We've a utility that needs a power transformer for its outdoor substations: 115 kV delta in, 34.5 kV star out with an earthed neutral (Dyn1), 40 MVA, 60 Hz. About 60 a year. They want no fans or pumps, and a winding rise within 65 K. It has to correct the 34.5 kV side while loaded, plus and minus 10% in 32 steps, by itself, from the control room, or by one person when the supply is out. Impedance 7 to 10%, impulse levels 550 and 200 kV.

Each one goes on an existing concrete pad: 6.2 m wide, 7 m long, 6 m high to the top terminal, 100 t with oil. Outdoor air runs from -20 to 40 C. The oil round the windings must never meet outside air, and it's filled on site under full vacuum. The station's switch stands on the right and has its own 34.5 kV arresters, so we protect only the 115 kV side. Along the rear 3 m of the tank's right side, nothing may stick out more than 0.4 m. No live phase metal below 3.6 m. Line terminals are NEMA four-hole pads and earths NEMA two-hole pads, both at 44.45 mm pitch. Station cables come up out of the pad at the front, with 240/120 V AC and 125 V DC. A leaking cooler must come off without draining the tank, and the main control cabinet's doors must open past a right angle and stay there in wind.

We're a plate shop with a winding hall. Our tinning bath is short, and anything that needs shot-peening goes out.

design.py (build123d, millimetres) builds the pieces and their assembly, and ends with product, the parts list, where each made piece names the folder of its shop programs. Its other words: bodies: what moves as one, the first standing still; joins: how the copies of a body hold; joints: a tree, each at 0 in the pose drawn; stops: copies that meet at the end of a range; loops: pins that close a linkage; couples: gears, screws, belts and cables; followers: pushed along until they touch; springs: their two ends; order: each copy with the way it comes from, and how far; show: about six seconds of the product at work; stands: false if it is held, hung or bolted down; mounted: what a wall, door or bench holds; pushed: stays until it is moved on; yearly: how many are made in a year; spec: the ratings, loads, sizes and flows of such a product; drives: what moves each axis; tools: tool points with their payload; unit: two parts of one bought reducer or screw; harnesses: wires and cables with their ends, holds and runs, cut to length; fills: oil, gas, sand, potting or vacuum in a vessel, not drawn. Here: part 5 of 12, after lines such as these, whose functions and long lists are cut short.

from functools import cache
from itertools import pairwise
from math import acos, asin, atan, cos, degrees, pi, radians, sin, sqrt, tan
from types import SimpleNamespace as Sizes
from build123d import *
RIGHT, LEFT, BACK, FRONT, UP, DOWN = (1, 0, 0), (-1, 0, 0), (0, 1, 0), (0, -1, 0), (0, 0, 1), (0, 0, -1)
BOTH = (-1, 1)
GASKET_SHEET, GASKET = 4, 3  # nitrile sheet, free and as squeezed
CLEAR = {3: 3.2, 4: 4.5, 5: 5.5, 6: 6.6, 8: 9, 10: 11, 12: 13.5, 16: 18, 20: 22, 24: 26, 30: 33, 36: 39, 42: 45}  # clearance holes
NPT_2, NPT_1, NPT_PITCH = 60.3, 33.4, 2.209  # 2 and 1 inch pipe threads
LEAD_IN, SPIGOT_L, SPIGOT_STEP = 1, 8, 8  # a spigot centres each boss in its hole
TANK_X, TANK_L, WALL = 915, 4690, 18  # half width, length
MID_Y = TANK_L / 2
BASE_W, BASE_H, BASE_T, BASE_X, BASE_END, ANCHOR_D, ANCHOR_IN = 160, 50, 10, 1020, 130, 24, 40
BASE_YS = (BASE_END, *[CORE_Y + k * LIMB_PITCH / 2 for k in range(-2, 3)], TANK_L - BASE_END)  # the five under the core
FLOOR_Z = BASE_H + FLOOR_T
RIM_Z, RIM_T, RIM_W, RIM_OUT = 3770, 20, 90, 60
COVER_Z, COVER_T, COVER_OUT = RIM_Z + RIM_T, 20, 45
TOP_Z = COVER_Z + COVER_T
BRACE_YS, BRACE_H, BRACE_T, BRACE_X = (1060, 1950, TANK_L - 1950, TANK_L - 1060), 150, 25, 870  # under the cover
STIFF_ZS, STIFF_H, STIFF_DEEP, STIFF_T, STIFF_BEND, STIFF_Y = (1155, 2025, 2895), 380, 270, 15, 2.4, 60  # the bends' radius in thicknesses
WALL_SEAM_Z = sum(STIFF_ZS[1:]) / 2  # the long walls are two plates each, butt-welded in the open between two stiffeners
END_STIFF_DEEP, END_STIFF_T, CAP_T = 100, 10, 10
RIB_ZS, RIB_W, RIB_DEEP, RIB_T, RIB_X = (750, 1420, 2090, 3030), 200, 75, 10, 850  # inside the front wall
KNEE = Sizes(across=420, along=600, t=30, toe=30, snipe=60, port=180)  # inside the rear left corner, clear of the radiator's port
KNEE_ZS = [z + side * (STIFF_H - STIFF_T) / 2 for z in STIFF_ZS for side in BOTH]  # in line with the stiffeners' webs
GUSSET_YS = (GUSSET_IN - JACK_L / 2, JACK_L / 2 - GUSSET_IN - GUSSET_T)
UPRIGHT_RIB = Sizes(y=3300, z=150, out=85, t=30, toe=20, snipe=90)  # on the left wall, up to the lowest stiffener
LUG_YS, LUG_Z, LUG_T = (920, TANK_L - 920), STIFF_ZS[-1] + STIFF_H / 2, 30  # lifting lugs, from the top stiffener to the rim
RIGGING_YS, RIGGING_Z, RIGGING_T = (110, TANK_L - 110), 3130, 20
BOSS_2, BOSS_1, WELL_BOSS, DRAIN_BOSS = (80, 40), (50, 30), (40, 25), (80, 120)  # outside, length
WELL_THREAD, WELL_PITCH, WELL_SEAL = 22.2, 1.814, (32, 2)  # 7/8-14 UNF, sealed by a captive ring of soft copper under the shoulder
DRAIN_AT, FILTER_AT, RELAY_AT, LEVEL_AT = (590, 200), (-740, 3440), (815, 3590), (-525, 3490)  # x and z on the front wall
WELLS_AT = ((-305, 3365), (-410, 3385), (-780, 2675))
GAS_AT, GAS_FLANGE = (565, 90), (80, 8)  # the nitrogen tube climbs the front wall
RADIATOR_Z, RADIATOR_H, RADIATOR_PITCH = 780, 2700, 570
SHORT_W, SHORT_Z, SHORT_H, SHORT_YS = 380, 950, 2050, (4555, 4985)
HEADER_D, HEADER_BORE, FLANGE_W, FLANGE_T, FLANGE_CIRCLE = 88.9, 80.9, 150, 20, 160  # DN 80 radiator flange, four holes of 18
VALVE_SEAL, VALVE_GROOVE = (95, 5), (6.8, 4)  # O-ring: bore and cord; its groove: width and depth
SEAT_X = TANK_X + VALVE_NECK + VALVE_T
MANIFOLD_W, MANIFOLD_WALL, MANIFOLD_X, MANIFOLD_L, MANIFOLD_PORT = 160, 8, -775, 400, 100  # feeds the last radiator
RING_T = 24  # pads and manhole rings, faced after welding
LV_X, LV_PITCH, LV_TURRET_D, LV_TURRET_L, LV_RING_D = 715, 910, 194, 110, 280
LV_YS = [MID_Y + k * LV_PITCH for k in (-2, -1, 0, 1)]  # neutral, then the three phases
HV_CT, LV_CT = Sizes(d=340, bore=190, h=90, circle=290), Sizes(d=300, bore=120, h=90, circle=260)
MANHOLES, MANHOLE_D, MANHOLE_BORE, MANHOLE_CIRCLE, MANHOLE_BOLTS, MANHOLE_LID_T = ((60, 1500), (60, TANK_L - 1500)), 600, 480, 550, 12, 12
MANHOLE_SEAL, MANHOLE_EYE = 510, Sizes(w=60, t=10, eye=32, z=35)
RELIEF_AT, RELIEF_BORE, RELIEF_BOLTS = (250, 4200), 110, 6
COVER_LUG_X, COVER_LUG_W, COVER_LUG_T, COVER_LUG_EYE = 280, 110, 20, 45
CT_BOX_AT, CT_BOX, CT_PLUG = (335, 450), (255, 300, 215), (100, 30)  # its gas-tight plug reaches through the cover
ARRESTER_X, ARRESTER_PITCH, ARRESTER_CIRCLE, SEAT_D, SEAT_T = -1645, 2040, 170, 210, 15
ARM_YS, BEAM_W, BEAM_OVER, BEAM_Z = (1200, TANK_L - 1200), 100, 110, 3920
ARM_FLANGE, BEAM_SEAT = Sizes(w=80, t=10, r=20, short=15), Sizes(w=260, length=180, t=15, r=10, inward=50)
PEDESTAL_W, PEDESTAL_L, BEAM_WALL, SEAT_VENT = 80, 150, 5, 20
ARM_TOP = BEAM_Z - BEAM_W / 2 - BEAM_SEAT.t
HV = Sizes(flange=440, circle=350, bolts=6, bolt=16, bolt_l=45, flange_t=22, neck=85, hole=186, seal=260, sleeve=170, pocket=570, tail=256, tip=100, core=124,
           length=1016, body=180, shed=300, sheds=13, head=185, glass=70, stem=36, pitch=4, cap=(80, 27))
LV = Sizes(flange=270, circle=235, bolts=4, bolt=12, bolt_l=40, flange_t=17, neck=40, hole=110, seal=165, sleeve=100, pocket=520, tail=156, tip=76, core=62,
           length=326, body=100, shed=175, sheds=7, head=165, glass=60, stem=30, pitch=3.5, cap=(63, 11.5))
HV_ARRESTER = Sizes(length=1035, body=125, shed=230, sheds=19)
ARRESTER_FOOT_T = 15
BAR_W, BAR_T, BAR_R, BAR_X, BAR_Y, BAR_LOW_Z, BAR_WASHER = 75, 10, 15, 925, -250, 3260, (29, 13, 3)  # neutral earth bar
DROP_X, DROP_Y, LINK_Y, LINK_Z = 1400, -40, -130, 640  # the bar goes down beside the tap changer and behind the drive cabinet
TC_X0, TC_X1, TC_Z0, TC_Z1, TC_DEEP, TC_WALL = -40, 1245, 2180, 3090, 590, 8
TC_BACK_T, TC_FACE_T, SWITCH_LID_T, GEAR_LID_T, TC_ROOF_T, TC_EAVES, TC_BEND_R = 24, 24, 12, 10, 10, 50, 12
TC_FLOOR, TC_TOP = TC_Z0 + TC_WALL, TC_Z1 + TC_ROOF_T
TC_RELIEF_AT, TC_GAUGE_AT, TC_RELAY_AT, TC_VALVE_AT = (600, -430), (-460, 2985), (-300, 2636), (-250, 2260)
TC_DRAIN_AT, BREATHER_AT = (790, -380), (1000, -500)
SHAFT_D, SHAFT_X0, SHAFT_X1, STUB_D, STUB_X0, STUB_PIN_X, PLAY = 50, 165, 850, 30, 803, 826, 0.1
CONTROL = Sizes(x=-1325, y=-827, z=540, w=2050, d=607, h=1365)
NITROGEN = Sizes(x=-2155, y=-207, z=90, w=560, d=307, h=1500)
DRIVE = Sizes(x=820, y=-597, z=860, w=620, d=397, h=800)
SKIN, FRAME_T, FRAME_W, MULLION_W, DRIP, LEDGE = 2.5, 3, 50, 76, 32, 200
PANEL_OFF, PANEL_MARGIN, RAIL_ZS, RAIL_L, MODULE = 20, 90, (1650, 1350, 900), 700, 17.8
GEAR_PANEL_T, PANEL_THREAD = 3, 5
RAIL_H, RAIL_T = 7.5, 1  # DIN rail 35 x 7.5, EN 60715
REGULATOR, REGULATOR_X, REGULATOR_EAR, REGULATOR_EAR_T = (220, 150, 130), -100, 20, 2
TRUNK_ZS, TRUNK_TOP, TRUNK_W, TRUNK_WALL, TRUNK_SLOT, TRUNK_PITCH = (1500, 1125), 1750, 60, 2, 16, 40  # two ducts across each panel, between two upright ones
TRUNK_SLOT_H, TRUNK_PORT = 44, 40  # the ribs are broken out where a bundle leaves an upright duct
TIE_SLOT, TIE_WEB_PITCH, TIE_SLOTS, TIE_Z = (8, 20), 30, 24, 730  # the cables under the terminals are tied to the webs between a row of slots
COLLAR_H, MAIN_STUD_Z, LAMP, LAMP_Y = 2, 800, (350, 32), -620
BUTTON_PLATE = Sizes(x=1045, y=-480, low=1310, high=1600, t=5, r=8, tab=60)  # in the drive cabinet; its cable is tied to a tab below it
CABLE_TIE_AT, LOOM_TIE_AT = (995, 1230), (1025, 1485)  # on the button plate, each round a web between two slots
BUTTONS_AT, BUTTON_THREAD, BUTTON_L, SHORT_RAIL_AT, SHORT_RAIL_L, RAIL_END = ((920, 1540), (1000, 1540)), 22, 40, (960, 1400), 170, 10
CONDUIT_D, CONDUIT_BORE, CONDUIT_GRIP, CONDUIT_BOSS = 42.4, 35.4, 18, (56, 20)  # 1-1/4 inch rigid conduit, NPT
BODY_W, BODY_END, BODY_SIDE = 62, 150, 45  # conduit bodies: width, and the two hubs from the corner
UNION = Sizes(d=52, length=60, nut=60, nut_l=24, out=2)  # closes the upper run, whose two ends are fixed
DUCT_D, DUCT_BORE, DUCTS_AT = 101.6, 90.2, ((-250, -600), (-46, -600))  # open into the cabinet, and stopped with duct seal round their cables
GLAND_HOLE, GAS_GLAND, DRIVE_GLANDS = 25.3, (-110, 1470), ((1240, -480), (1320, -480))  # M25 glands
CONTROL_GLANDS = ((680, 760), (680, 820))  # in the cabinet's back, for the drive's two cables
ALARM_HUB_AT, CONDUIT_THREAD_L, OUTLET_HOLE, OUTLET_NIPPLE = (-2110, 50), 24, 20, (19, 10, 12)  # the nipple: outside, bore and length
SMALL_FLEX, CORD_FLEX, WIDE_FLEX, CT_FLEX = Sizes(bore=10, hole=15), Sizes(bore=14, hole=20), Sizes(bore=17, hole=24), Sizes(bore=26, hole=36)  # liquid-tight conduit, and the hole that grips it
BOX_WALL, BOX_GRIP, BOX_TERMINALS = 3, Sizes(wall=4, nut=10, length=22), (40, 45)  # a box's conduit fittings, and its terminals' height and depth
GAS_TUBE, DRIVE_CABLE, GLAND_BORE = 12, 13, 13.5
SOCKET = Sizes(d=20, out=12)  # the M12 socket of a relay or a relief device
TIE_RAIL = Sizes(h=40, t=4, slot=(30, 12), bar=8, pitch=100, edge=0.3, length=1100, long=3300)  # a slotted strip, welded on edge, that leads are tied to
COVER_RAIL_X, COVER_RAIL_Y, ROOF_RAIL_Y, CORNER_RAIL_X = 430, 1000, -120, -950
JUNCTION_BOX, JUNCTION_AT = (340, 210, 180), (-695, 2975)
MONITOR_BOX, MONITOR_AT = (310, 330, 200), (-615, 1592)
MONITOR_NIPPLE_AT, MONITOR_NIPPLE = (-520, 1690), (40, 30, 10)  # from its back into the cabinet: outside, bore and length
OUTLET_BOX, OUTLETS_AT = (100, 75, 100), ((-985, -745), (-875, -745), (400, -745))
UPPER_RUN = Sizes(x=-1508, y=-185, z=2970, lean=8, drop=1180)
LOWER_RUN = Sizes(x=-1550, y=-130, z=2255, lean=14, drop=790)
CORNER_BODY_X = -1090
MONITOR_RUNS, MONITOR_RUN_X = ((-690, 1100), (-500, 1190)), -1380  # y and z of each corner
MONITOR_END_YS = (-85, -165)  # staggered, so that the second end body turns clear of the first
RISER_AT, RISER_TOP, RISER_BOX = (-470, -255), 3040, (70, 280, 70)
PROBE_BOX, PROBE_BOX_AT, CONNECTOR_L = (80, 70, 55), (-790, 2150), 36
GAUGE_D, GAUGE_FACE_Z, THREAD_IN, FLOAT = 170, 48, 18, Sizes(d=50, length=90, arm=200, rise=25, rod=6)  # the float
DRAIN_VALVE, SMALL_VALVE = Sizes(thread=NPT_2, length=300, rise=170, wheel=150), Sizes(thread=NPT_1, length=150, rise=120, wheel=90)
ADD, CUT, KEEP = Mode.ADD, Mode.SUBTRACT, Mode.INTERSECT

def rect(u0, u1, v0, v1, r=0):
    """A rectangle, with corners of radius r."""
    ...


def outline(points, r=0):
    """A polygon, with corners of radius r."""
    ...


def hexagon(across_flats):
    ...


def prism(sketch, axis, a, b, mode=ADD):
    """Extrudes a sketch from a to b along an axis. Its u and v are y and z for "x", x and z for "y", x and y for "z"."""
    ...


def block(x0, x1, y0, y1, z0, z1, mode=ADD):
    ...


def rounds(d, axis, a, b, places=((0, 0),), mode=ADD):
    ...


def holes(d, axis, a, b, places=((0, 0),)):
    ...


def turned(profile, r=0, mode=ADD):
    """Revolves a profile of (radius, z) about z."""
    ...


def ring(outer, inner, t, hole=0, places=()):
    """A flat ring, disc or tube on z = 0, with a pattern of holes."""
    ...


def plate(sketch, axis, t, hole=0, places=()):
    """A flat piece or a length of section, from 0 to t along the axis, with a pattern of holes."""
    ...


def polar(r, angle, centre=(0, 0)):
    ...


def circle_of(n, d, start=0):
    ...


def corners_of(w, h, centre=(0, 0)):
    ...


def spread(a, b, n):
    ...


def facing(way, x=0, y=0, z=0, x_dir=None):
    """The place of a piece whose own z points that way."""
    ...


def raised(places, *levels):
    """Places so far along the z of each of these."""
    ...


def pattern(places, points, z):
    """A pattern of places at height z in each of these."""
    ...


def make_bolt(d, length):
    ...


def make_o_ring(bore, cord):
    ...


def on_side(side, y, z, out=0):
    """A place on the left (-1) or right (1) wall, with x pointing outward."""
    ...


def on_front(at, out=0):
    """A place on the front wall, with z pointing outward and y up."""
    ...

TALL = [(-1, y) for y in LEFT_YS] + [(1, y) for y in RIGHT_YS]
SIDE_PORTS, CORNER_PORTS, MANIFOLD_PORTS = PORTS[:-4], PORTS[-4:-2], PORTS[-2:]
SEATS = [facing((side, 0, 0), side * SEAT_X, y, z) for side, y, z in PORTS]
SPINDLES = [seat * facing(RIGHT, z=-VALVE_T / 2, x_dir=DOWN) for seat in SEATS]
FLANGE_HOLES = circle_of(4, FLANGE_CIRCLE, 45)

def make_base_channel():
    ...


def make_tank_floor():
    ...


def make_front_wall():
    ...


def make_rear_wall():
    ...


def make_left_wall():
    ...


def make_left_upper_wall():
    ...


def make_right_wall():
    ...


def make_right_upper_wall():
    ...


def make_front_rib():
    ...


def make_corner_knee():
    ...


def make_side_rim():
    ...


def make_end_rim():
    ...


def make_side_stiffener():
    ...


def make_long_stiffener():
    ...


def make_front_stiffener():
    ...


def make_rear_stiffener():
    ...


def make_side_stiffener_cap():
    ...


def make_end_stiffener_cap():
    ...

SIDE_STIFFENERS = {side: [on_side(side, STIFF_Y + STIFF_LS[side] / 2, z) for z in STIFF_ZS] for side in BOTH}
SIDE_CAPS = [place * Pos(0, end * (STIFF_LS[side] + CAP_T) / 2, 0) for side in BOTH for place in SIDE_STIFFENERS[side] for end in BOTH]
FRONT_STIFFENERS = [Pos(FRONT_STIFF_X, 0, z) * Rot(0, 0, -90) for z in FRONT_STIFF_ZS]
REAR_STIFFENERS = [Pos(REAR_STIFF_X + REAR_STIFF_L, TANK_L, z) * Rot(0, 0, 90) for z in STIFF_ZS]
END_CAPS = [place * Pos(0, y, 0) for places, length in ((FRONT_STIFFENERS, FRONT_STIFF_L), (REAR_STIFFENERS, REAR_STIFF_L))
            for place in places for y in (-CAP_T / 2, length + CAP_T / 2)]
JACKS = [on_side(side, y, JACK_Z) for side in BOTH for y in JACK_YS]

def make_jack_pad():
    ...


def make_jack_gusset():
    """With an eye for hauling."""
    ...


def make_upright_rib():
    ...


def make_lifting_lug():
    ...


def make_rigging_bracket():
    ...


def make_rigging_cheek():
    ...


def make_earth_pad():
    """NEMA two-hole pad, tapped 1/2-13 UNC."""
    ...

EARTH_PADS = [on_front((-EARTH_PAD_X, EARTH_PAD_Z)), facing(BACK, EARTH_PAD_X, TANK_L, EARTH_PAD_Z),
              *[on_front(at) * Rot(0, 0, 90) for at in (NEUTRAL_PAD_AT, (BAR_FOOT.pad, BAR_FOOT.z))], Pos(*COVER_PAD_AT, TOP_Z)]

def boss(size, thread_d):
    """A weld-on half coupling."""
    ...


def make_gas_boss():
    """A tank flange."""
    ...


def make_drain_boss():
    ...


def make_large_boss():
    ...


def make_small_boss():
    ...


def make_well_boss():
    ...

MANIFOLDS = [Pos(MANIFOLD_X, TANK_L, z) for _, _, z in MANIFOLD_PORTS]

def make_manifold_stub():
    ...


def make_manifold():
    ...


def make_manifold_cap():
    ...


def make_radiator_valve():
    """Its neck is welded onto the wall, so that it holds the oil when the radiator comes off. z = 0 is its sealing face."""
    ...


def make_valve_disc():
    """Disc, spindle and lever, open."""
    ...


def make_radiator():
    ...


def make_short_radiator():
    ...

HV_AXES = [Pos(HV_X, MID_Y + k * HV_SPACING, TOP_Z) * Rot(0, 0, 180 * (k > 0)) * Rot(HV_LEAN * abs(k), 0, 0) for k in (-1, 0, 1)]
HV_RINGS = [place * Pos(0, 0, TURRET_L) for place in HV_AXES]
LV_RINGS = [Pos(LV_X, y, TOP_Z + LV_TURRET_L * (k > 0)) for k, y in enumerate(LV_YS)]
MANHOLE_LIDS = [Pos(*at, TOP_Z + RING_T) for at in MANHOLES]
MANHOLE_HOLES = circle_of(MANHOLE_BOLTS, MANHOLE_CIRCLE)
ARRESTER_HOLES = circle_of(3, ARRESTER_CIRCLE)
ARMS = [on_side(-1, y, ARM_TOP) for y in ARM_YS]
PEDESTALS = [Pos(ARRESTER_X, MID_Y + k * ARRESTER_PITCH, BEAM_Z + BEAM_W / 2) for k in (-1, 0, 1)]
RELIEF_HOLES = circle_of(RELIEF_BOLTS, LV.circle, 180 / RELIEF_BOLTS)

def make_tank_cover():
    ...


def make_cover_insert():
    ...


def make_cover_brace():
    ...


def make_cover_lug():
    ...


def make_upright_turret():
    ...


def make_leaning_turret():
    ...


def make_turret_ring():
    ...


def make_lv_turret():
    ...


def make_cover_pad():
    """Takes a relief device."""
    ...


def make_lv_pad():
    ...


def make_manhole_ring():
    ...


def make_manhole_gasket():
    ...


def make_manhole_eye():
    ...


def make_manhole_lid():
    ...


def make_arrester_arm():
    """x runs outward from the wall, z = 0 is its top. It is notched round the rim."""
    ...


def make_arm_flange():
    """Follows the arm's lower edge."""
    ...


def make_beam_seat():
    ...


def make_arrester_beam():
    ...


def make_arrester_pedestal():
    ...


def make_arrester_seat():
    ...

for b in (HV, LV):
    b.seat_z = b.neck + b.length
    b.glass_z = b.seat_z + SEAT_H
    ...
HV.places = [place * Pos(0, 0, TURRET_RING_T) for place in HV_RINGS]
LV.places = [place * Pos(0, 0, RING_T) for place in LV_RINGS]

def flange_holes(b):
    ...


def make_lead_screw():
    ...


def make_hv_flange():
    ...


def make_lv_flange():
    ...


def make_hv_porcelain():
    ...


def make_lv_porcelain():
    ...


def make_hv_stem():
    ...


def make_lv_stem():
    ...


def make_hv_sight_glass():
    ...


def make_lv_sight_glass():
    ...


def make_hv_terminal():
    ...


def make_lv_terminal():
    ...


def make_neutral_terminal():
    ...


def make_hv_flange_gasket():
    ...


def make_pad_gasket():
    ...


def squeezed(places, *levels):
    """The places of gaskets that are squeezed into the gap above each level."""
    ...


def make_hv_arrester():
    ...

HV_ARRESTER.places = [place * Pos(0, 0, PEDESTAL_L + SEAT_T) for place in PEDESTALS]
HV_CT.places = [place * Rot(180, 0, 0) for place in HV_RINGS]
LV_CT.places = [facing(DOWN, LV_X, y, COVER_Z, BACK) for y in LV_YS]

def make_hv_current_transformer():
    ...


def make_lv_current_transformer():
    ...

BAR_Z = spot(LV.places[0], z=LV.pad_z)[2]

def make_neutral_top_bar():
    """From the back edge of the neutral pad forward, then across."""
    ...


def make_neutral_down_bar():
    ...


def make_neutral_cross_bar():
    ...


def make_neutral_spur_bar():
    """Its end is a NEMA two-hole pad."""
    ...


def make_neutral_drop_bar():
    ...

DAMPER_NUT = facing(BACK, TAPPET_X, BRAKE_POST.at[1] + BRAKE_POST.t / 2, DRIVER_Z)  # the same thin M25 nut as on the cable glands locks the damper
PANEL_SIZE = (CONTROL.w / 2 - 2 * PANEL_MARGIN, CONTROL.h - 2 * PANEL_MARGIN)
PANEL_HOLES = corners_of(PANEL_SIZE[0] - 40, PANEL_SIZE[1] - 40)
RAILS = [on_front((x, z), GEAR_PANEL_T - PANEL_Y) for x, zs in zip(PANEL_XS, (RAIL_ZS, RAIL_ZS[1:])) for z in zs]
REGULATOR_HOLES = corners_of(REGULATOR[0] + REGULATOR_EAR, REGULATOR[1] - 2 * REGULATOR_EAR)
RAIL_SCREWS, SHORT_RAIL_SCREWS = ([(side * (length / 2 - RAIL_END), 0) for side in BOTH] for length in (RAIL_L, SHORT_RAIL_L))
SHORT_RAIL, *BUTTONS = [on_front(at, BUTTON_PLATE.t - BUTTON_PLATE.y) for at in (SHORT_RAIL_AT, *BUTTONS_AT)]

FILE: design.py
TIE_SLOTS_AT = [((k - (TIE_SLOTS - 1) / 2) * TIE_WEB_PITCH, TIE_Z - CONTROL.z - CONTROL.h / 2) for k in range(TIE_SLOTS)]
TRUNK_X = (PANEL_SIZE[0] - TRUNK_W) / 2
PANEL_THREADS = [(u, z - CONTROL.z - CONTROL.h / 2) for u, z in [(u, z) for z in RAIL_ZS for u, _ in RAIL_SCREWS] + [(REGULATOR_X + u, RAIL_ZS[0] + v) for u, v in REGULATOR_HOLES]]


def tie_slots(places, size=TIE_SLOT):
    """Slots with round ends, which do not cut a tie."""
    with BuildSketch() as s:
        with Locations(*places):
            SlotOverall(max(size), min(size), rotation=90 * (size[1] > size[0]))
    return s.sketch


@cache
def make_gear_panel():
    w, h = PANEL_SIZE
    with BuildPart() as p:
        block(-w / 2, w / 2, -h / 2, h / 2, 0, GEAR_PANEL_T)
        holes(CLEAR[8], "z", 0, GEAR_PANEL_T, PANEL_HOLES)
        rounds(PANEL_THREAD + GEAR_PANEL_T, "z", -COLLAR_H, 0, PANEL_THREADS)  # extruded collars lengthen the threads
        holes(PANEL_THREAD, "z", -COLLAR_H, GEAR_PANEL_T, PANEL_THREADS)
        prism(tie_slots(TIE_SLOTS_AT), "z", 0, GEAR_PANEL_T, CUT)
    return p.part


@cache
def make_panel_bearer():
    return plate(rect(-20, 20, -PANEL_SIZE[1] / 2, PANEL_SIZE[1] / 2), "z", PANEL_OFF, 8, [(0, v) for _, v in PANEL_HOLES[:2]])


def din_rail(length, screws):
    half = [(13.5, 0), (13.5, RAIL_H - RAIL_T), (17.5, RAIL_H - RAIL_T), (17.5, RAIL_H), (12.5, RAIL_H), (12.5, RAIL_T)]
    with BuildPart() as p:
        prism(outline(half + [(-u, v) for u, v in half[::-1]]), "x", -length / 2, length / 2)
        holes(CLEAR[PANEL_THREAD], "z", 0, RAIL_T, screws)
    return p.part


@cache
def make_din_rail():
    return din_rail(RAIL_L, RAIL_SCREWS)


def make_short_din_rail():
    return din_rail(SHORT_RAIL_L, SHORT_RAIL_SCREWS)


def make_button_plate():
    b = BUTTON_PLATE
    with BuildPart() as p:
        block(DRIVE.x + SKIN, b.x, -b.t, 0, b.low, b.high)
        block(CABLE_TIE_AT[0] - b.tab / 2, CABLE_TIE_AT[0] + b.tab / 2, -b.t, 0, CABLE_TIE_AT[1] - b.tab / 2, b.low)
        fillet(p.edges().filter_by(Axis.Y).sort_by(Axis.X)[2:], b.r)
        holes(BUTTON_THREAD + 0.5, "y", -b.t, 0, BUTTONS_AT)  # IEC 60947-5-1, size D22
        holes(PANEL_THREAD, "y", -b.t, 0, [(SHORT_RAIL_AT[0] + u, SHORT_RAIL_AT[1]) for u, _ in SHORT_RAIL_SCREWS])
        prism(tie_slots([polar(TIE_WEB_PITCH / 2, angle, CABLE_TIE_AT) for angle in (0, 180)]), "y", -b.t, 0, CUT)
        prism(tie_slots([polar(TIE_WEB_PITCH / 2, angle, LOOM_TIE_AT) for angle in (90, 270)], TIE_SLOT[::-1]), "y", -b.t, 0, CUT)
    return p.part


def panel_switch(head):
    with BuildPart() as p:
        turned([(0, -BUTTON_L), (BUTTON_THREAD / 2, -BUTTON_L), (BUTTON_THREAD / 2, 0), (15, 0), (15, 10), *head])
    return p.part


def make_step_switch():
    with BuildPart() as p:
        add(panel_switch([(13, 12), (0, 12)]))
        prism(rect(-4, 4, -12, 12, 3), "z", 12, 27)
    return p.part


def make_stop_button():
    return panel_switch([(9, 10), (9, 20), (20, 22), (20, 30), (14, 34), (0, 35)])


@cache
def make_button_nut():
    return plate(hexagon(27), "z", 4, BUTTON_THREAD, [(0, 0)])


def make_cabinet_lamp():
    length, d = LAMP
    with BuildPart() as p:
        rounds(d, "x", -length / 2, length / 2, [(0, 0.7 * d)])
        rounds(0.8 * d, "z", 0, 0.7 * d, [(side * (length / 2 - d), 0) for side in BOTH])
    return p.part


@cache
def make_rail_device(width, height, depth):
    """A unit on a DIN foot; z = 0 is the front of the rail."""
    with BuildPart() as p:
        block(-width / 2, width / 2, -height / 2, height / 2, -5, 0.7 * depth)
        block(-width / 2, width / 2, -22.5, 22.5, 0, depth)
        block(-width, width, -17.65, 17.65, -1.2, 0, CUT)
        block(-width, width, -16.5, 16.5, -5, 0, CUT)
    return p.part


def make_voltage_regulator():
    w, h, deep = REGULATOR
    with BuildPart() as p:
        prism(rect(-w / 2 - REGULATOR_EAR, w / 2 + REGULATOR_EAR, -h / 2, h / 2, 5), "z", 0, REGULATOR_EAR_T)
        prism(rect(-w / 2, w / 2, -h / 2, h / 2, 4), "z", 0, deep)
        block(-w / 3, w / 3, h / 10, h / 3, deep - 1, deep, CUT)
        rounds(14, "z", deep, deep + 2, [(u, -h / 5) for u in spread(-w / 4, w / 4, 4)])
        holes(CLEAR[PANEL_THREAD], "z", 0, REGULATOR_EAR_T, REGULATOR_HOLES)
    return p.part


@cache
def make_wiring_duct():
    """A panel's four lengths of duct, the upright ones open at the top."""
    half, low, high = TRUNK_W / 2, (TRUNK_W - TRUNK_SLOT_H) / 2, (TRUNK_W + TRUNK_SLOT_H) / 2
    slots = (TRUNK_X - TRUNK_W) // TRUNK_PITCH
    with BuildPart() as p:
        for wall, mode in ((0, ADD), (TRUNK_WALL, CUT)):
            for z in TRUNK_ZS:
                block(-TRUNK_X, TRUNK_X, z - half + wall, z + half - wall, wall, TRUNK_W - wall, mode)
            for x in (-TRUNK_X, TRUNK_X):
                block(x - half + wall, x + half - wall, TRUNK_ZS[1] - half + wall, TRUNK_TOP, wall, TRUNK_W - wall, mode)
        for z in TRUNK_ZS:
            block(-2 * TRUNK_X, 2 * TRUNK_X, z - TRUNK_PORT / 2, z + TRUNK_PORT / 2, low, high, CUT)
            with Locations((0, z, half)):
                with GridLocations(TRUNK_PITCH, 0, 2 * int(slots) + 1, 1):
                    Box(TRUNK_SLOT, TRUNK_W, TRUNK_SLOT_H, mode=CUT)
    return p.part


def on_rail(k, x):
    return [*RAILS, SHORT_RAIL][k] * Pos(x, 0, RAIL_H)


def clipped(device):
    """The copies of a device, each in its place."""
    return [on_rail(k, x) * make_rail_device(*device.size) for k in device.rails for x in device.xs]


# ---------------------------------------------------------------- conduits and boxes
def corner_body(at, end, side):
    """The place of a conduit body whose long hub points to end and short hub to side."""
    return Plane(at, x_dir=side, z_dir=end).location


for run in (UPPER_RUN, LOWER_RUN):
    run.top, run.way = Vector(run.x, run.y, run.z), Vector(0, -sin(radians(run.lean)), -cos(radians(run.lean)))
    run.foot = run.top + run.way * run.drop
    run.bodies = [corner_body(run.top, run.way, RIGHT), corner_body(run.foot, -run.way, RIGHT)]
SIDE_ENTRIES = [(run.foot.Y, run.foot.Z) for run in (UPPER_RUN, LOWER_RUN)]
CONDUIT_BODIES = [*UPPER_RUN.bodies, *LOWER_RUN.bodies, corner_body((CORNER_BODY_X, LOWER_RUN.y, LOWER_RUN.z), LEFT, BACK),
                  *[body for (y, z), end_y in zip(MONITOR_RUNS, MONITOR_END_YS)
                    for body in (corner_body((MONITOR_RUN_X, y, z), UP, BACK), corner_body((MONITOR_RUN_X, end_y, z), RIGHT, FRONT))],
                  corner_body((*RISER_AT, RISER_TOP), DOWN, BACK)]
END_IN, SIDE_IN = BODY_END - CONDUIT_GRIP, BODY_SIDE - CONDUIT_GRIP
JUNCTION_X, MONITOR_Z = JUNCTION_AT[0] - JUNCTION_BOX[0] / 2, MONITOR_AT[1] - MONITOR_BOX[1] / 2
CONTROL_TOP = CONTROL.z + CONTROL.h + FRAME_T
BOSS_GAP = CONDUIT_BOSS[1] - CONDUIT_GRIP


def from_end(k):
    return CONDUIT_BODIES[k] * Pos(0, 0, END_IN)


def from_side(k):
    return CONDUIT_BODIES[k] * facing(RIGHT, SIDE_IN)


def conduit(length):
    return ring(CONDUIT_D, CONDUIT_BORE, length)


CONDUIT_LENGTHS = {
    "Upper cross conduit": JUNCTION_X + CONDUIT_GRIP - UPPER_RUN.x - SIDE_IN,
    "Upper down conduit": UPPER_RUN.drop - 2 * END_IN - UNION.length - UNION.out,
    "Upper entry conduit": CONTROL.x - BOSS_GAP - UPPER_RUN.x - SIDE_IN,
    "Lower cross conduit": CORNER_BODY_X - END_IN - LOWER_RUN.x - SIDE_IN,
    "Lower down conduit": LOWER_RUN.drop - 2 * END_IN,
    "Lower entry conduit": CONTROL.x - BOSS_GAP - LOWER_RUN.x - SIDE_IN,
    "Long monitor drop": MONITOR_Z + CONDUIT_GRIP - MONITOR_RUNS[0][1] - END_IN,
    "Short monitor drop": MONITOR_Z + CONDUIT_GRIP - MONITOR_RUNS[1][1] - END_IN,
    "Long monitor conduit": MONITOR_END_YS[0] - MONITOR_RUNS[0][0] - 2 * SIDE_IN,
    "Short monitor conduit": MONITOR_END_YS[1] - MONITOR_RUNS[1][0] - 2 * SIDE_IN,
    "Riser conduit": RISER_TOP - END_IN - CONTROL_TOP - RISER_BOX[1] + CONDUIT_GRIP,
}


def make_upper_cross_conduit():
    return conduit(CONDUIT_LENGTHS["Upper cross conduit"])


def make_upper_down_conduit():
    return conduit(CONDUIT_LENGTHS["Upper down conduit"])


def make_upper_entry_conduit():
    return conduit(CONDUIT_LENGTHS["Upper entry conduit"])


def make_lower_cross_conduit():
    return conduit(CONDUIT_LENGTHS["Lower cross conduit"])


def make_lower_down_conduit():
    return conduit(CONDUIT_LENGTHS["Lower down conduit"])


def make_lower_entry_conduit():
    return conduit(CONDUIT_LENGTHS["Lower entry conduit"])


def make_long_monitor_drop():
    return conduit(CONDUIT_LENGTHS["Long monitor drop"])


def make_short_monitor_drop():
    return conduit(CONDUIT_LENGTHS["Short monitor drop"])


def make_long_monitor_conduit():
    return conduit(CONDUIT_LENGTHS["Long monitor conduit"])


def make_short_monitor_conduit():
    return conduit(CONDUIT_LENGTHS["Short monitor conduit"])


def make_riser_conduit():
    return conduit(CONDUIT_LENGTHS["Riser conduit"])


@cache
def make_conduit_boss():
    return boss(CONDUIT_BOSS, CONDUIT_D)


def make_conduit_union():
    u = UNION
    with BuildPart() as p:
        rounds(CONDUIT_D, "z", -CONDUIT_GRIP, 0)
        rounds(u.d, "z", 0, u.length)
        prism(hexagon(u.nut), "z", (u.length - u.nut_l) / 2, (u.length + u.nut_l) / 2)
        holes(CONDUIT_BORE, "z", -CONDUIT_GRIP, u.length)
        holes(CONDUIT_D, "z", u.length - CONDUIT_GRIP, u.length)
    return p.part


@cache
def make_cable_duct():
    return ring(DUCT_D, DUCT_BORE, CONTROL.z - FRAME_T)


@cache
def make_conduit_body():
    half = BODY_W / 2
    with BuildPart() as p:
        prism(rect(-half, half, -half, BODY_END - 30, 24), "x", -half, SIDE_IN)
        prism(rect(3 - half, half - 3, 3 - half, BODY_END - 33, 21), "x", -half - 3, -half)  # cover
        rounds(8, "x", -half - 6, -half, [(0, -18), (0, BODY_END - 43)])
        rounds(CONDUIT_BOSS[0] - 4, "z", 0, BODY_END)
        rounds(CONDUIT_BOSS[0] - 4, "x", 0, BODY_SIDE)
        holes(CONDUIT_D, "z", END_IN, BODY_END)
        holes(CONDUIT_D, "x", SIDE_IN, BODY_SIDE)
        holes(CONDUIT_BORE, "z", -20, BODY_END)
        holes(CONDUIT_BORE - 2, "x", 0, BODY_SIDE)
    return p.part


def lidded_box(w, h, deep):
    with BuildPart() as p:
        prism(rect(-w / 2, w / 2, -h / 2, h / 2, 6), "z", 0, deep - 16)
        prism(rect(-w / 2 - 4, w / 2 + 4, -h / 2 - 4, h / 2 + 4, 10), "z", deep - 16, deep)
        rounds(10, "z", deep, deep + 3, corners_of(w - 24, h - 24))
    return p.part


def box_grip(hole):
    """Seals a flexible conduit into a box; z = 0 is the outside of the box."""
    g = BOX_GRIP
    with BuildPart() as p:
        prism(hexagon(hole + 2 * g.wall), "z", 0, g.nut)
        rounds(hole + 1.5 * g.wall, "z", 0, g.length)
        holes(hole, "z", 0, g.length)
    return p.part


def fit_grips(grips):
    for place, flex in grips.values():
        with Locations(place):
            add(box_grip(flex.hole))
            Cylinder(flex.hole / 2, 2 * BOX_WALL, mode=CUT)


def wired_box(size, grips, terminals=None):
    """terminals: their two ends along x, and their y."""
    (w, h, deep), (high, out) = size, BOX_TERMINALS
    with BuildPart() as p:
        add(lidded_box(*size))
        prism(rect(BOX_WALL - w / 2, w / 2 - BOX_WALL, BOX_WALL - h / 2, h / 2 - BOX_WALL, BOX_WALL), "z", BOX_WALL, deep - BOX_WALL, CUT)
        fit_grips(grips)
        if terminals:
            block(*terminals[:2], terminals[2] - high / 2, terminals[2] + high / 2, 0, out)
    return p.part


def in_wall(size, way, along, out):
    """A place in a box's side, in the box's own frame: so far along that side, and so far from the box's back."""
    x, y = (way[0] * size[0] / 2, along) if way[0] else (along, way[1] * size[1] / 2)
    return facing(way, x, y, out)


# A box's own y points up
JUNCTION, JUNCTION_ROW = on_front(JUNCTION_AT, END_STIFF_DEEP), (-50, 120, 0)
JUNCTION_HUB = (UPPER_RUN.z - JUNCTION_AT[1], -UPPER_RUN.y - END_STIFF_DEEP)
JUNCTION_GRIPS = {name: (in_wall(JUNCTION_BOX, way, along, out), flex) for name, way, along, out, flex in (
    ("changer relay", FRONT, -30, 120, CORD_FLEX), ("relay valve", FRONT, 50, 40, SMALL_FLEX), ("tank gauge", FRONT, 100, 70, CORD_FLEX),
    ("changer relief", BACK, -10, 70, SMALL_FLEX), ("pressure relay", BACK, 20, 40, SMALL_FLEX), ("probe", BACK, 72, 50, SMALL_FLEX))}
MONITOR, MONITOR_ROW = facing(LEFT, CONTROL.x, *MONITOR_AT, FRONT), (-130, 130, 0)
MONITOR_HUBS = [(MONITOR_AT[0] - y, CONTROL.x - MONITOR_RUN_X) for y, _ in MONITOR_RUNS]
PROBE_PULL = on_front(PROBE_BOX_AT, END_STIFF_DEEP)
PROBE_GRIPS = {name: (in_wall(PROBE_BOX, way, along, 21), flex) for name, way, along, flex in (
    ("probe", RIGHT, 15, CORD_FLEX), ("riser", RIGHT, -16, SMALL_FLEX), ("monitor", LEFT, 0, WIDE_FLEX))}
RISER = Pos(*RISER_AT, CONTROL_TOP)
RISER_GRIPS = {"gauge": (facing(RIGHT, RISER_BOX[0] / 2, z=110), CORD_FLEX), "probe": (facing(LEFT, -RISER_BOX[0] / 2, z=210), SMALL_FLEX)}
CT_PULL, CT_ROW = Pos(*CT_BOX_AT, TOP_Z), (-110, 110, -20)
CT_GRIPS = {"cabinet": (in_wall(CT_BOX, BACK, -40, 30), CT_FLEX), "relief": (in_wall(CT_BOX, BACK, 85, 30), SMALL_FLEX)}

def make_junction_box():
    end = -JUNCTION_BOX[0] / 2
    with BuildPart() as p:
        add(wired_box(JUNCTION_BOX, JUNCTION_GRIPS, JUNCTION_ROW))
        rounds(CONDUIT_BOSS[0], "x", end, end + CONDUIT_THREAD_L, [JUNCTION_HUB])
        holes(CONDUIT_D, "x", end, end + CONDUIT_GRIP, [JUNCTION_HUB])
        holes(CONDUIT_BORE, "x", end, end + CONDUIT_THREAD_L, [JUNCTION_HUB])
    return p.part


def make_temperature_monitor():
    end, (d, bore, length), nipple = -MONITOR_BOX[1] / 2, MONITOR_NIPPLE, (MONITOR_AT[0] - MONITOR_NIPPLE_AT[0], MONITOR_NIPPLE_AT[1] - MONITOR_AT[1])
    with BuildPart() as p:
        add(wired_box(MONITOR_BOX, {}, MONITOR_ROW))
        rounds(CONDUIT_BOSS[0], "y", end, end + CONDUIT_THREAD_L, MONITOR_HUBS)
        holes(CONDUIT_D, "y", end, end + CONDUIT_GRIP, MONITOR_HUBS)
        holes(CONDUIT_BORE, "y", end, end + CONDUIT_THREAD_L, MONITOR_HUBS)
        rounds(d, "z", -length, 0, [nipple])
        holes(bore, "z", -length, BOX_WALL, [nipple])
    return p.part


def make_riser_box():
    w, h, deep = RISER_BOX
    with BuildPart() as p:
        prism(rect(-w / 2, w / 2, -deep / 2, deep / 2, 6), "z", 0, h)
        prism(rect(6 - w / 2, w / 2 - 6, 30, h - 30, 6), "y", -deep / 2 - 3, 0)  # cover
        prism(rect(BOX_WALL - w / 2, w / 2 - BOX_WALL, BOX_WALL - deep / 2, deep / 2 - BOX_WALL, BOX_WALL), "z", BOX_WALL, h - CONDUIT_THREAD_L, CUT)
        holes(CONDUIT_BORE, "z", 0, h)
        holes(CONDUIT_D, "z", h - CONDUIT_GRIP, h)
        fit_grips(RISER_GRIPS)
    return p.part


def make_probe_box():
    return wired_box(PROBE_BOX, PROBE_GRIPS)


def connector(female, flex):
    """Seals a flexible conduit into a hub, or onto the end of a rigid one."""
    with BuildPart() as p:
        prism(hexagon(50), "z", -CONDUIT_GRIP * female, CONNECTOR_L / 3)
        rounds(CONDUIT_D, "z", -CONDUIT_GRIP, 0, mode=CUT if female else ADD)
        prism(hexagon(flex.hole + 14), "z", 0, CONNECTOR_L)
        holes(flex.hole, "z", -CONDUIT_GRIP, CONNECTOR_L)
    return p.part


@cache
def make_hub_connector():
    return connector(False, WIDE_FLEX)


def make_end_connector():
    return connector(True, CT_FLEX)


CONDUIT_BOSSES = [*[facing(LEFT, CONTROL.x, *at) for at in SIDE_ENTRIES], Pos(*ALARM_HUB_AT, NITROGEN.z + NITROGEN.h + FRAME_T)]
CONNECTORS = [place * Pos(0, 0, CONDUIT_GRIP + 2) for place in (from_end(6), from_end(8), from_side(9))] + raised(CONDUIT_BOSSES[2:], CONDUIT_BOSS[1] + 2)
END_CONNECTOR = from_side(4) * Pos(0, 0, CONDUIT_LENGTHS["Lower down conduit"] + 2)


def make_monitor_window():
    return plate(rect(-75, 130, -148, 148, 8), "z", 3)


def make_ct_terminal_box():
    with BuildPart() as p:
        add(wired_box(CT_BOX, CT_GRIPS, CT_ROW))
        rounds(CT_PLUG[0], "z", -CT_PLUG[1], 0)
    return p.part


@cache
def make_outlet_box():
    """Its lead comes up through a nipple into the cabinet."""
    d, bore, length = OUTLET_NIPPLE
    with BuildPart() as p:
        add(lidded_box(*OUTLET_BOX))
        rounds(d, "z", -length, 0)
    return p.part


def tie_rail(length):
    """x runs along it, and z = 0 is the edge that is welded on. The other edges are broken, for the leads and ties."""
    t = TIE_RAIL
    with BuildPart() as p:
        block(0, length, -t.t / 2, t.t / 2, 0, t.h)
        fillet(p.edges().filter_by(Axis.Y).group_by(Axis.Z)[-1], t.bar)
        prism(tie_slots([(x, t.h - t.bar - t.slot[1] / 2) for x in range(t.pitch // 2, length, t.pitch)], t.slot), "y", -t.t, t.t, CUT)
        chamfer([edge for face in p.faces().filter_by(Axis.Y) for edge in face.edges() if edge.center().Z > 0], t.edge)
    return p.part


@cache
def make_tie_rail():
    return tie_rail(TIE_RAIL.length)


def make_long_tie_rail():
    return tie_rail(TIE_RAIL.long)


# Across the cover, down the left stiffeners, up their front caps, and along the tap changer's roof
TIE_RAILS = [Pos(-TANK_X - WALL, COVER_RAIL_Y, TOP_Z), facing(LEFT, -TANK_X - STIFF_DEEP, COVER_RAIL_Y, STIFF_ZS[1], UP),
             facing(FRONT, CORNER_RAIL_X, STIFF_Y - CAP_T, STIFF_ZS[1] - STIFF_H / 2, UP), Pos(TC_X0 - TC_EAVES + TIE_RAIL.bar, ROOF_RAIL_Y, TC_TOP)]
LONG_TIE_RAIL = facing(UP, COVER_RAIL_X, CT_BOX_AT[1] + CT_BOX[1], TOP_Z, BACK)


@cache
def make_cable_gland():
    with BuildPart() as p:
        prism(hexagon(32), "z", 0, 22)
        rounds(25, "z", -13, 32)
        holes(GLAND_BORE, "z", -13, 32)
    return p.part


@cache
def make_gland_nut():
    return plate(hexagon(32), "z", 5, 25, [(0, 0)])


GLANDS = [(facing(LEFT, NITROGEN.x, *GAS_GLAND), SKIN)] + [(facing(DOWN, *at, DRIVE.z - FRAME_T), FRAME_T) for at in DRIVE_GLANDS]
GLANDS += [(facing(BACK, x, CONTROL.y + CONTROL.d, z), SKIN) for x, z in CONTROL_GLANDS]
GLAND_NUTS = [place * facing(DOWN, z=-wall) for place, wall in GLANDS] + [DAMPER_NUT]


# ---------------------------------------------------------------- gauges and valves: z = 0 is the mouth of the boss
def on_changer(at, out=0):
    return facing(LEFT, TC_X0 - out, *at, FRONT)


def under_changer(at, out=0):
    return facing(DOWN, *at, TC_Z0 - out)


DRAIN = on_front(DRAIN_AT, DRAIN_BOSS[1])
WELLS = [on_front(at, WELL_BOSS[1]) for at in WELLS_AT]
GAS_PORT = Pos(*GAS_AT, TOP_Z + BOSS_1[1])
SMALL_VALVES = [on_front(FILTER_AT, BOSS_1[1]), on_changer(TC_VALVE_AT, BOSS_1[1]), under_changer(TC_DRAIN_AT, BOSS_1[1])]
RELIEFS = [Pos(*RELIEF_AT, TOP_Z + RING_T), Pos(*TC_RELIEF_AT, TC_TOP + RING_T)]
GAUGES = [on_front(LEVEL_AT, BOSS_2[1]), on_changer(TC_GAUGE_AT, BOSS_2[1])]


def valve_body(v):
    d, end = v.thread, v.length
    with BuildPart() as p:
        turned([(0, -THREAD_IN), (d / 2, -THREAD_IN), (d / 2, 0.25 * end), (0.9 * d, 0.4 * end), (0.9 * d, 0.6 * end), (d / 2, 0.75 * end), (d / 2, end), (0, end)])
        for z in (0.1 * end, 0.75 * end):
            prism(hexagon(1.35 * d), "z", z, z + 0.15 * end)
        rounds(d, "y", 0, v.rise - 45, [(0, end / 2)])
        holes(12 + PLAY, "y", 0, v.rise, [(0, end / 2)])
        holes(0.75 * d, "z", -THREAD_IN, 0.4 * end)
    return p.part


def hand_wheel(v):
    with BuildPart() as p:
        rounds(12, "z", 0, v.rise + 8)
        with Locations((0, 0, v.rise)):
            Torus(v.wheel / 2 - 6, 6)
            for angle in (30, 90, 150):
                Box(v.wheel - 12, 8, 6, rotation=(0, 0, angle))
    return p.part


def on_bonnet(place, v):
    return place * facing(BACK, z=v.length / 2)


def make_drain_valve():
    return valve_body(DRAIN_VALVE)


def make_drain_wheel():
    return hand_wheel(DRAIN_VALVE)


@cache
def make_filter_valve():
    return valve_body(SMALL_VALVE)


@cache
def make_filter_wheel():
    return hand_wheel(SMALL_VALVE)


def screwed_unit(thread_d, profile):
    with BuildPart() as p:
        turned([(0, -THREAD_IN), (thread_d / 2, -THREAD_IN), (thread_d / 2, 6), *profile, (0, profile[-1][1])])
    return p.part


@cache
def make_level_gauge():
    r = GAUGE_D / 2
    with BuildPart() as p:
        add(screwed_unit(NPT_2, [(r - 15, 6), (r, 15), (r, 56), (r - 7, 56), (r - 7, GAUGE_FACE_Z)]))
        rounds(28, "y", -r - 35, 0, [(0, 30)])
        end = -THREAD_IN - FLOAT.arm
        prism(outline([(side * FLOAT.rod / 2 + y, z) for side, y, z in ((-1, 0, -THREAD_IN), (1, 0, -THREAD_IN), (1, FLOAT.rise, end), (-1, FLOAT.rise, end))]),
              "x", -FLOAT.rod / 2, FLOAT.rod / 2)
        rounds(FLOAT.d, "z", end - FLOAT.length, end, [(0, FLOAT.rise)])
    return p.part


@cache
def make_gauge_face():
    with BuildPart() as p:
        rounds(GAUGE_D - 14, "z", 0, 3)
        with BuildSketch(Plane.XY.offset(3)):
            with PolarLocations(62, 5, 30, 150):
                Rectangle(20, 3)
        extrude(amount=-1, mode=CUT)
        prism(outline([(-6, -20), (6, -20), (1, 55), (-1, 55)]), "z", 3, 5)
    return p.part


def socketed(body, r, z):
    """A relay with a socket on its underside, where its radius is r."""
    with BuildPart() as p:
        add(body)
        rounds(SOCKET.d, "y", -r - SOCKET.out, 0, [(0, z)])
    return p.part


RELAY_SOCKET, VALVE_SOCKET, RELIEF_SOCKET, CHANGER_RELAY_L = (70, 140), (60, 200), (100, 70), 290  # radius, and place along the axis


def make_pressure_relay():
    return socketed(screwed_unit(NPT_2, [(42, 6), (42, 60), (85, 60), (85, 85), (70, 85), (70, 190), (55, 220), (25, 230)]), *RELAY_SOCKET)


def make_changer_relay():
    """Its own contact has a socket in its tip, and the switch of its isolating valve one below."""
    return socketed(screwed_unit(NPT_1, [(26, 6), (26, 45), (90, 45), (90, 70), (60, 70), (60, 220), (45, 240), (22, 240), (22, CHANGER_RELAY_L)]), *VALVE_SOCKET)


@cache
def make_thermometer_probe():
    with BuildPart() as p:
        add(screwed_unit(WELL_THREAD, [(11, 6), (11, 50)]))
        rounds(WELL_SEAL[0] - 2 * LEAD_IN, "z", 0, WELL_SEAL[1])
        prism(hexagon(WELL_SEAL[0]), "z", WELL_SEAL[1], 24)
        rounds(16, "z", -170, 0)
    return p.part


def make_gas_fitting():
    return screwed_unit(NPT_1, [(20, 6), (20, 16), (8, 16), (8, 22)])


def make_breather():
    return screwed_unit(NPT_1, [(20, 6), (20, 50), (55, 55), (55, 75), (48, 75), (48, 190), (55, 190), (55, 210), (35, 235)])


@cache
def make_relief_device():
    with BuildPart() as p:
        r = LV.flange / 2
        turned([(LV.hole / 2, 0), (r, 0), (r, LV.flange_t), (90, LV.flange_t), (90, 45), (100, 45), (100, 95), (70, 125), (0, 130), (0, 30), (LV.hole / 2, 30)])
        holes(CLEAR[LV.bolt], "z", 0, LV.flange_t, RELIEF_HOLES)
        rounds(12, "z", 100, 165)
        block(-10, 150, -2, 2, 135, 165)  # semaphore
        rounds(SOCKET.d, "x", RELIEF_SOCKET[0] - SOCKET.out, RELIEF_SOCKET[0] + SOCKET.out, [(0, RELIEF_SOCKET[1])])
    return p.part


if __name__ == "__main__":
    assembly = Compound(children=[
        *[Pos(0, y, 0) * make_base_channel() for y in BASE_YS],  # Base channel
        Pos(0, 0, BASE_H) * make_tank_floor(),  # Tank floor-1
        Pos(0, 0, FLOOR_Z) * make_front_wall(),  # Front wall-1
        Pos(0, TANK_L, FLOOR_Z) * Rot(0, 0, 180) * make_rear_wall(),  # Rear wall-1
        Pos(-TANK_X, 0, FLOOR_Z) * make_left_wall(),  # Left wall-1
        Pos(-TANK_X, 0, WALL_SEAM_Z) * make_left_upper_wall(),  # Left upper wall-1
        Pos(TANK_X - WALL, 0, FLOOR_Z) * make_right_wall(),  # Right wall-1
        Pos(TANK_X - WALL, 0, WALL_SEAM_Z) * make_right_upper_wall(),  # Right upper wall-1
        *[facing(FRONT, 0, WALL + RIB_DEEP, z) * make_front_rib() for z in RIB_ZS],  # Front rib
        *[facing(DOWN, WALL - TANK_X, TANK_L - WALL, z + KNEE.t / 2) * make_corner_knee() for z in KNEE_ZS],  # Corner knee
        *[on_side(side, MID_Y, RIM_Z) * make_side_rim() for side in BOTH],  # Side rim
        *[Pos(0, y, RIM_Z) * make_end_rim() for y in (-RIM_OUT, TANK_L + RIM_OUT - RIM_W)],  # End rim
        *[place * make_side_stiffener() for place in SIDE_STIFFENERS[-1]],  # Side stiffener
        *[place * make_long_stiffener() for place in SIDE_STIFFENERS[1]],  # Long stiffener
        *[place * make_side_stiffener_cap() for place in SIDE_CAPS],  # Side stiffener cap
        *[place * make_front_stiffener() for place in FRONT_STIFFENERS],  # Front stiffener
        *[place * make_rear_stiffener() for place in REAR_STIFFENERS],  # Rear stiffener
        *[place * make_end_stiffener_cap() for place in END_CAPS],  # End stiffener cap
        *[place * make_jack_pad() for place in JACKS],  # Jack pad
        *[place * Pos(0, y, 0) * make_jack_gusset() for place in JACKS for y in GUSSET_YS],  # Jack gusset
        on_side(-1, UPRIGHT_RIB.y, UPRIGHT_RIB.z) * make_upright_rib(),  # Upright rib-1
        *[on_side(side, y, LUG_Z) * make_lifting_lug() for side in BOTH for y in LUG_YS],  # Lifting lug
        *[on_side(-1, y + RIGGING_T / 2, RIGGING_Z) * make_rigging_bracket() for y in RIGGING_YS],  # Rigging bracket
        *[on_side(-1, y + (end + 0.5) * RIGGING_T, RIGGING_Z) * make_rigging_cheek() for end, y in zip(BOTH, RIGGING_YS)],  # Rigging cheek
        *[place * make_earth_pad() for place in EARTH_PADS],  # Earth pad
        on_front(DRAIN_AT) * make_drain_boss(),  # Drain boss-1
        *[on_front(at) * make_large_boss() for at in (RELAY_AT, LEVEL_AT)],  # Large boss
        on_front(FILTER_AT) * make_small_boss(),  # Small boss-1
        Pos(*GAS_AT, TOP_Z) * make_gas_boss(),  # Gas boss-1
        *[on_front(at) * make_well_boss() for at in WELLS_AT],  # Well boss

        *[place * make_manifold() for place in MANIFOLDS],  # Manifold
        *[place * Pos(0, MANIFOLD_L, 0) * make_manifold_cap() for place in MANIFOLDS],  # Manifold cap
        *[facing(LEFT, MANIFOLD_X - MANIFOLD_W / 2, y, z) * make_manifold_stub() for _, y, z in MANIFOLD_PORTS],  # Manifold stub
        *[place * make_radiator_valve() for place in SEATS],  # Radiator valve
        *[place * make_valve_disc() for place in SPINDLES],  # Valve disc
        *[place * make_o_ring(*VALVE_SEAL) for place in raised(SEATS, -VALVE_GROOVE[1] / 2)],  # Radiator seal
        *[on_side(side, y, RADIATOR_Z, SEAT_X - TANK_X) * make_radiator() for side, y in TALL],  # Radiator
        *[on_side(-1, y, SHORT_Z, SEAT_X - TANK_X) * make_short_radiator() for y in SHORT_YS],  # Short radiator
        *[place * make_bolt(16, 50) for place in pattern(SEATS, FLANGE_HOLES, FLANGE_T)],  # Radiator bolt

        Pos(0, 0, COVER_Z) * make_tank_cover(),  # Tank cover-1
        Pos(0, 0, COVER_Z) * make_cover_insert(),  # Cover insert-1
        *[Pos(0, y - BRACE_T / 2, COVER_Z) * make_cover_brace() for y in BRACE_YS],  # Cover brace
        *[Pos(side * COVER_LUG_X, y - COVER_LUG_T / 2, TOP_Z) * make_cover_lug() for y in BRACE_YS[::3] for side in BOTH],  # Cover lug
        *[place * make_leaning_turret() for place in HV_AXES[::2]],  # Leaning turret
        HV_AXES[1] * make_upright_turret(),  # Upright turret-1
        *[place * make_turret_ring() for place in HV_RINGS],  # Turret ring
        *[Pos(LV_X, y, TOP_Z) * make_lv_turret() for y in LV_YS[1:]],  # LV turret
        *[place * make_lv_pad() for place in LV_RINGS],  # LV pad
        *[place * make_cover_pad() for place in raised(RELIEFS, -RING_T)],  # Cover pad
        *[place * make_manhole_ring() for place in raised(MANHOLE_LIDS, -RING_T)],  # Manhole ring
        *[place * make_manhole_gasket() for place in squeezed(MANHOLE_LIDS, -GASKET)],  # Manhole gasket
        *[place * make_manhole_lid() for place in MANHOLE_LIDS],  # Manhole lid
        *[place * Pos(0, -MANHOLE_EYE.t / 2, MANHOLE_LID_T) * make_manhole_eye() for place in MANHOLE_LIDS],  # Manhole eye
        *[place * make_bolt(12, 35) for place in pattern(MANHOLE_LIDS, MANHOLE_HOLES, MANHOLE_LID_T)],  # Manhole bolt
        *[place * make_arrester_arm() for place in ARMS],  # Arrester arm
        *[place * make_arm_flange() for place in ARMS],  # Arm flange
        *[Pos(ARRESTER_X + BEAM_SEAT.inward, y, ARM_TOP) * make_beam_seat() for y in ARM_YS],  # Beam seat
        Pos(ARRESTER_X, MID_Y - ARRESTER_PITCH - BEAM_OVER, BEAM_Z) * make_arrester_beam(),  # Arrester beam-1
        *[place * make_arrester_pedestal() for place in PEDESTALS],  # Arrester pedestal
        *[place * make_arrester_seat() for place in raised(PEDESTALS, PEDESTAL_L)],  # Arrester seat

        *[place * make_hv_flange_gasket() for place in squeezed(HV.places, -GASKET)],  # HV flange gasket
        *[place * make_pad_gasket() for place in squeezed(LV.places + RELIEFS, -GASKET)],  # Pad gasket
        *[place * make_hv_flange() for place in HV.places],  # HV flange
        *[place * make_bolt(HV.bolt, HV.bolt_l) for place in pattern(HV.places, flange_holes(HV), HV.flange_t)],  # HV flange bolt
        *[place * make_hv_stem() for place in HV.places],  # HV stem
        *[place * make_hv_porcelain() for place in HV.places],  # HV porcelain
        *[place * make_hv_sight_glass() for place in raised(HV.places, HV.glass_z)],  # HV sight glass
        *[place * make_hv_terminal() for place in raised(HV.places, HV.terminal_z)],  # HV terminal
        *[place * make_lv_flange() for place in LV.places],  # LV flange
        *[place * make_bolt(LV.bolt, LV.bolt_l) for place in pattern(LV.places, flange_holes(LV), LV.flange_t)],  # LV flange bolt
        *[place * make_lv_stem() for place in LV.places],  # LV stem
        *[place * make_lv_porcelain() for place in LV.places],  # LV porcelain
        *[place * make_lv_sight_glass() for place in raised(LV.places, LV.glass_z)],  # LV sight glass
        *[place * make_lv_terminal() for place in raised(LV.places[1:], LV.terminal_z)],  # LV terminal
        LV.places[0] * Pos(0, 0, LV.terminal_z) * make_neutral_terminal(),  # Neutral terminal-1
        *[place * facing(DOWN, z=b.lug_z) * make_lead_screw() for b in (HV, LV) for place in b.places],  # Lead screw
        *[place * make_hv_arrester() for place in HV_ARRESTER.places],  # HV arrester
        *[place * make_bolt(12, 30) for place in pattern(HV_ARRESTER.places, ARRESTER_HOLES, ARRESTER_FOOT_T)],  # Arrester bolt
        *[place * make_hv_current_transformer() for place in HV_CT.places],  # HV current transformer
        *[place * make_lv_current_transformer() for place in LV_CT.places],  # LV current transformer
        *[place * make_bolt(10, 100) for ct in (HV_CT, LV_CT) for place in pattern(ct.places, circle_of(2, ct.circle), ct.h)],  # CT bolt
        Pos(LV_X, LV_YS[0], BAR_Z) * make_neutral_top_bar(),  # Neutral top bar-1
        Pos(BAR_X, BAR_Y - BAR_T, BAR_LOW_Z) * make_neutral_down_bar(),  # Neutral down bar-1
        Pos(0, 0, BAR_LOW_Z) * make_neutral_spur_bar(),  # Neutral spur bar-1
        Pos(0, 0, BAR_LOW_Z) * make_neutral_cross_bar(),  # Neutral cross bar-1
        Pos(DROP_X, DROP_Y, 0) * make_neutral_drop_bar(),  # Neutral drop bar-1
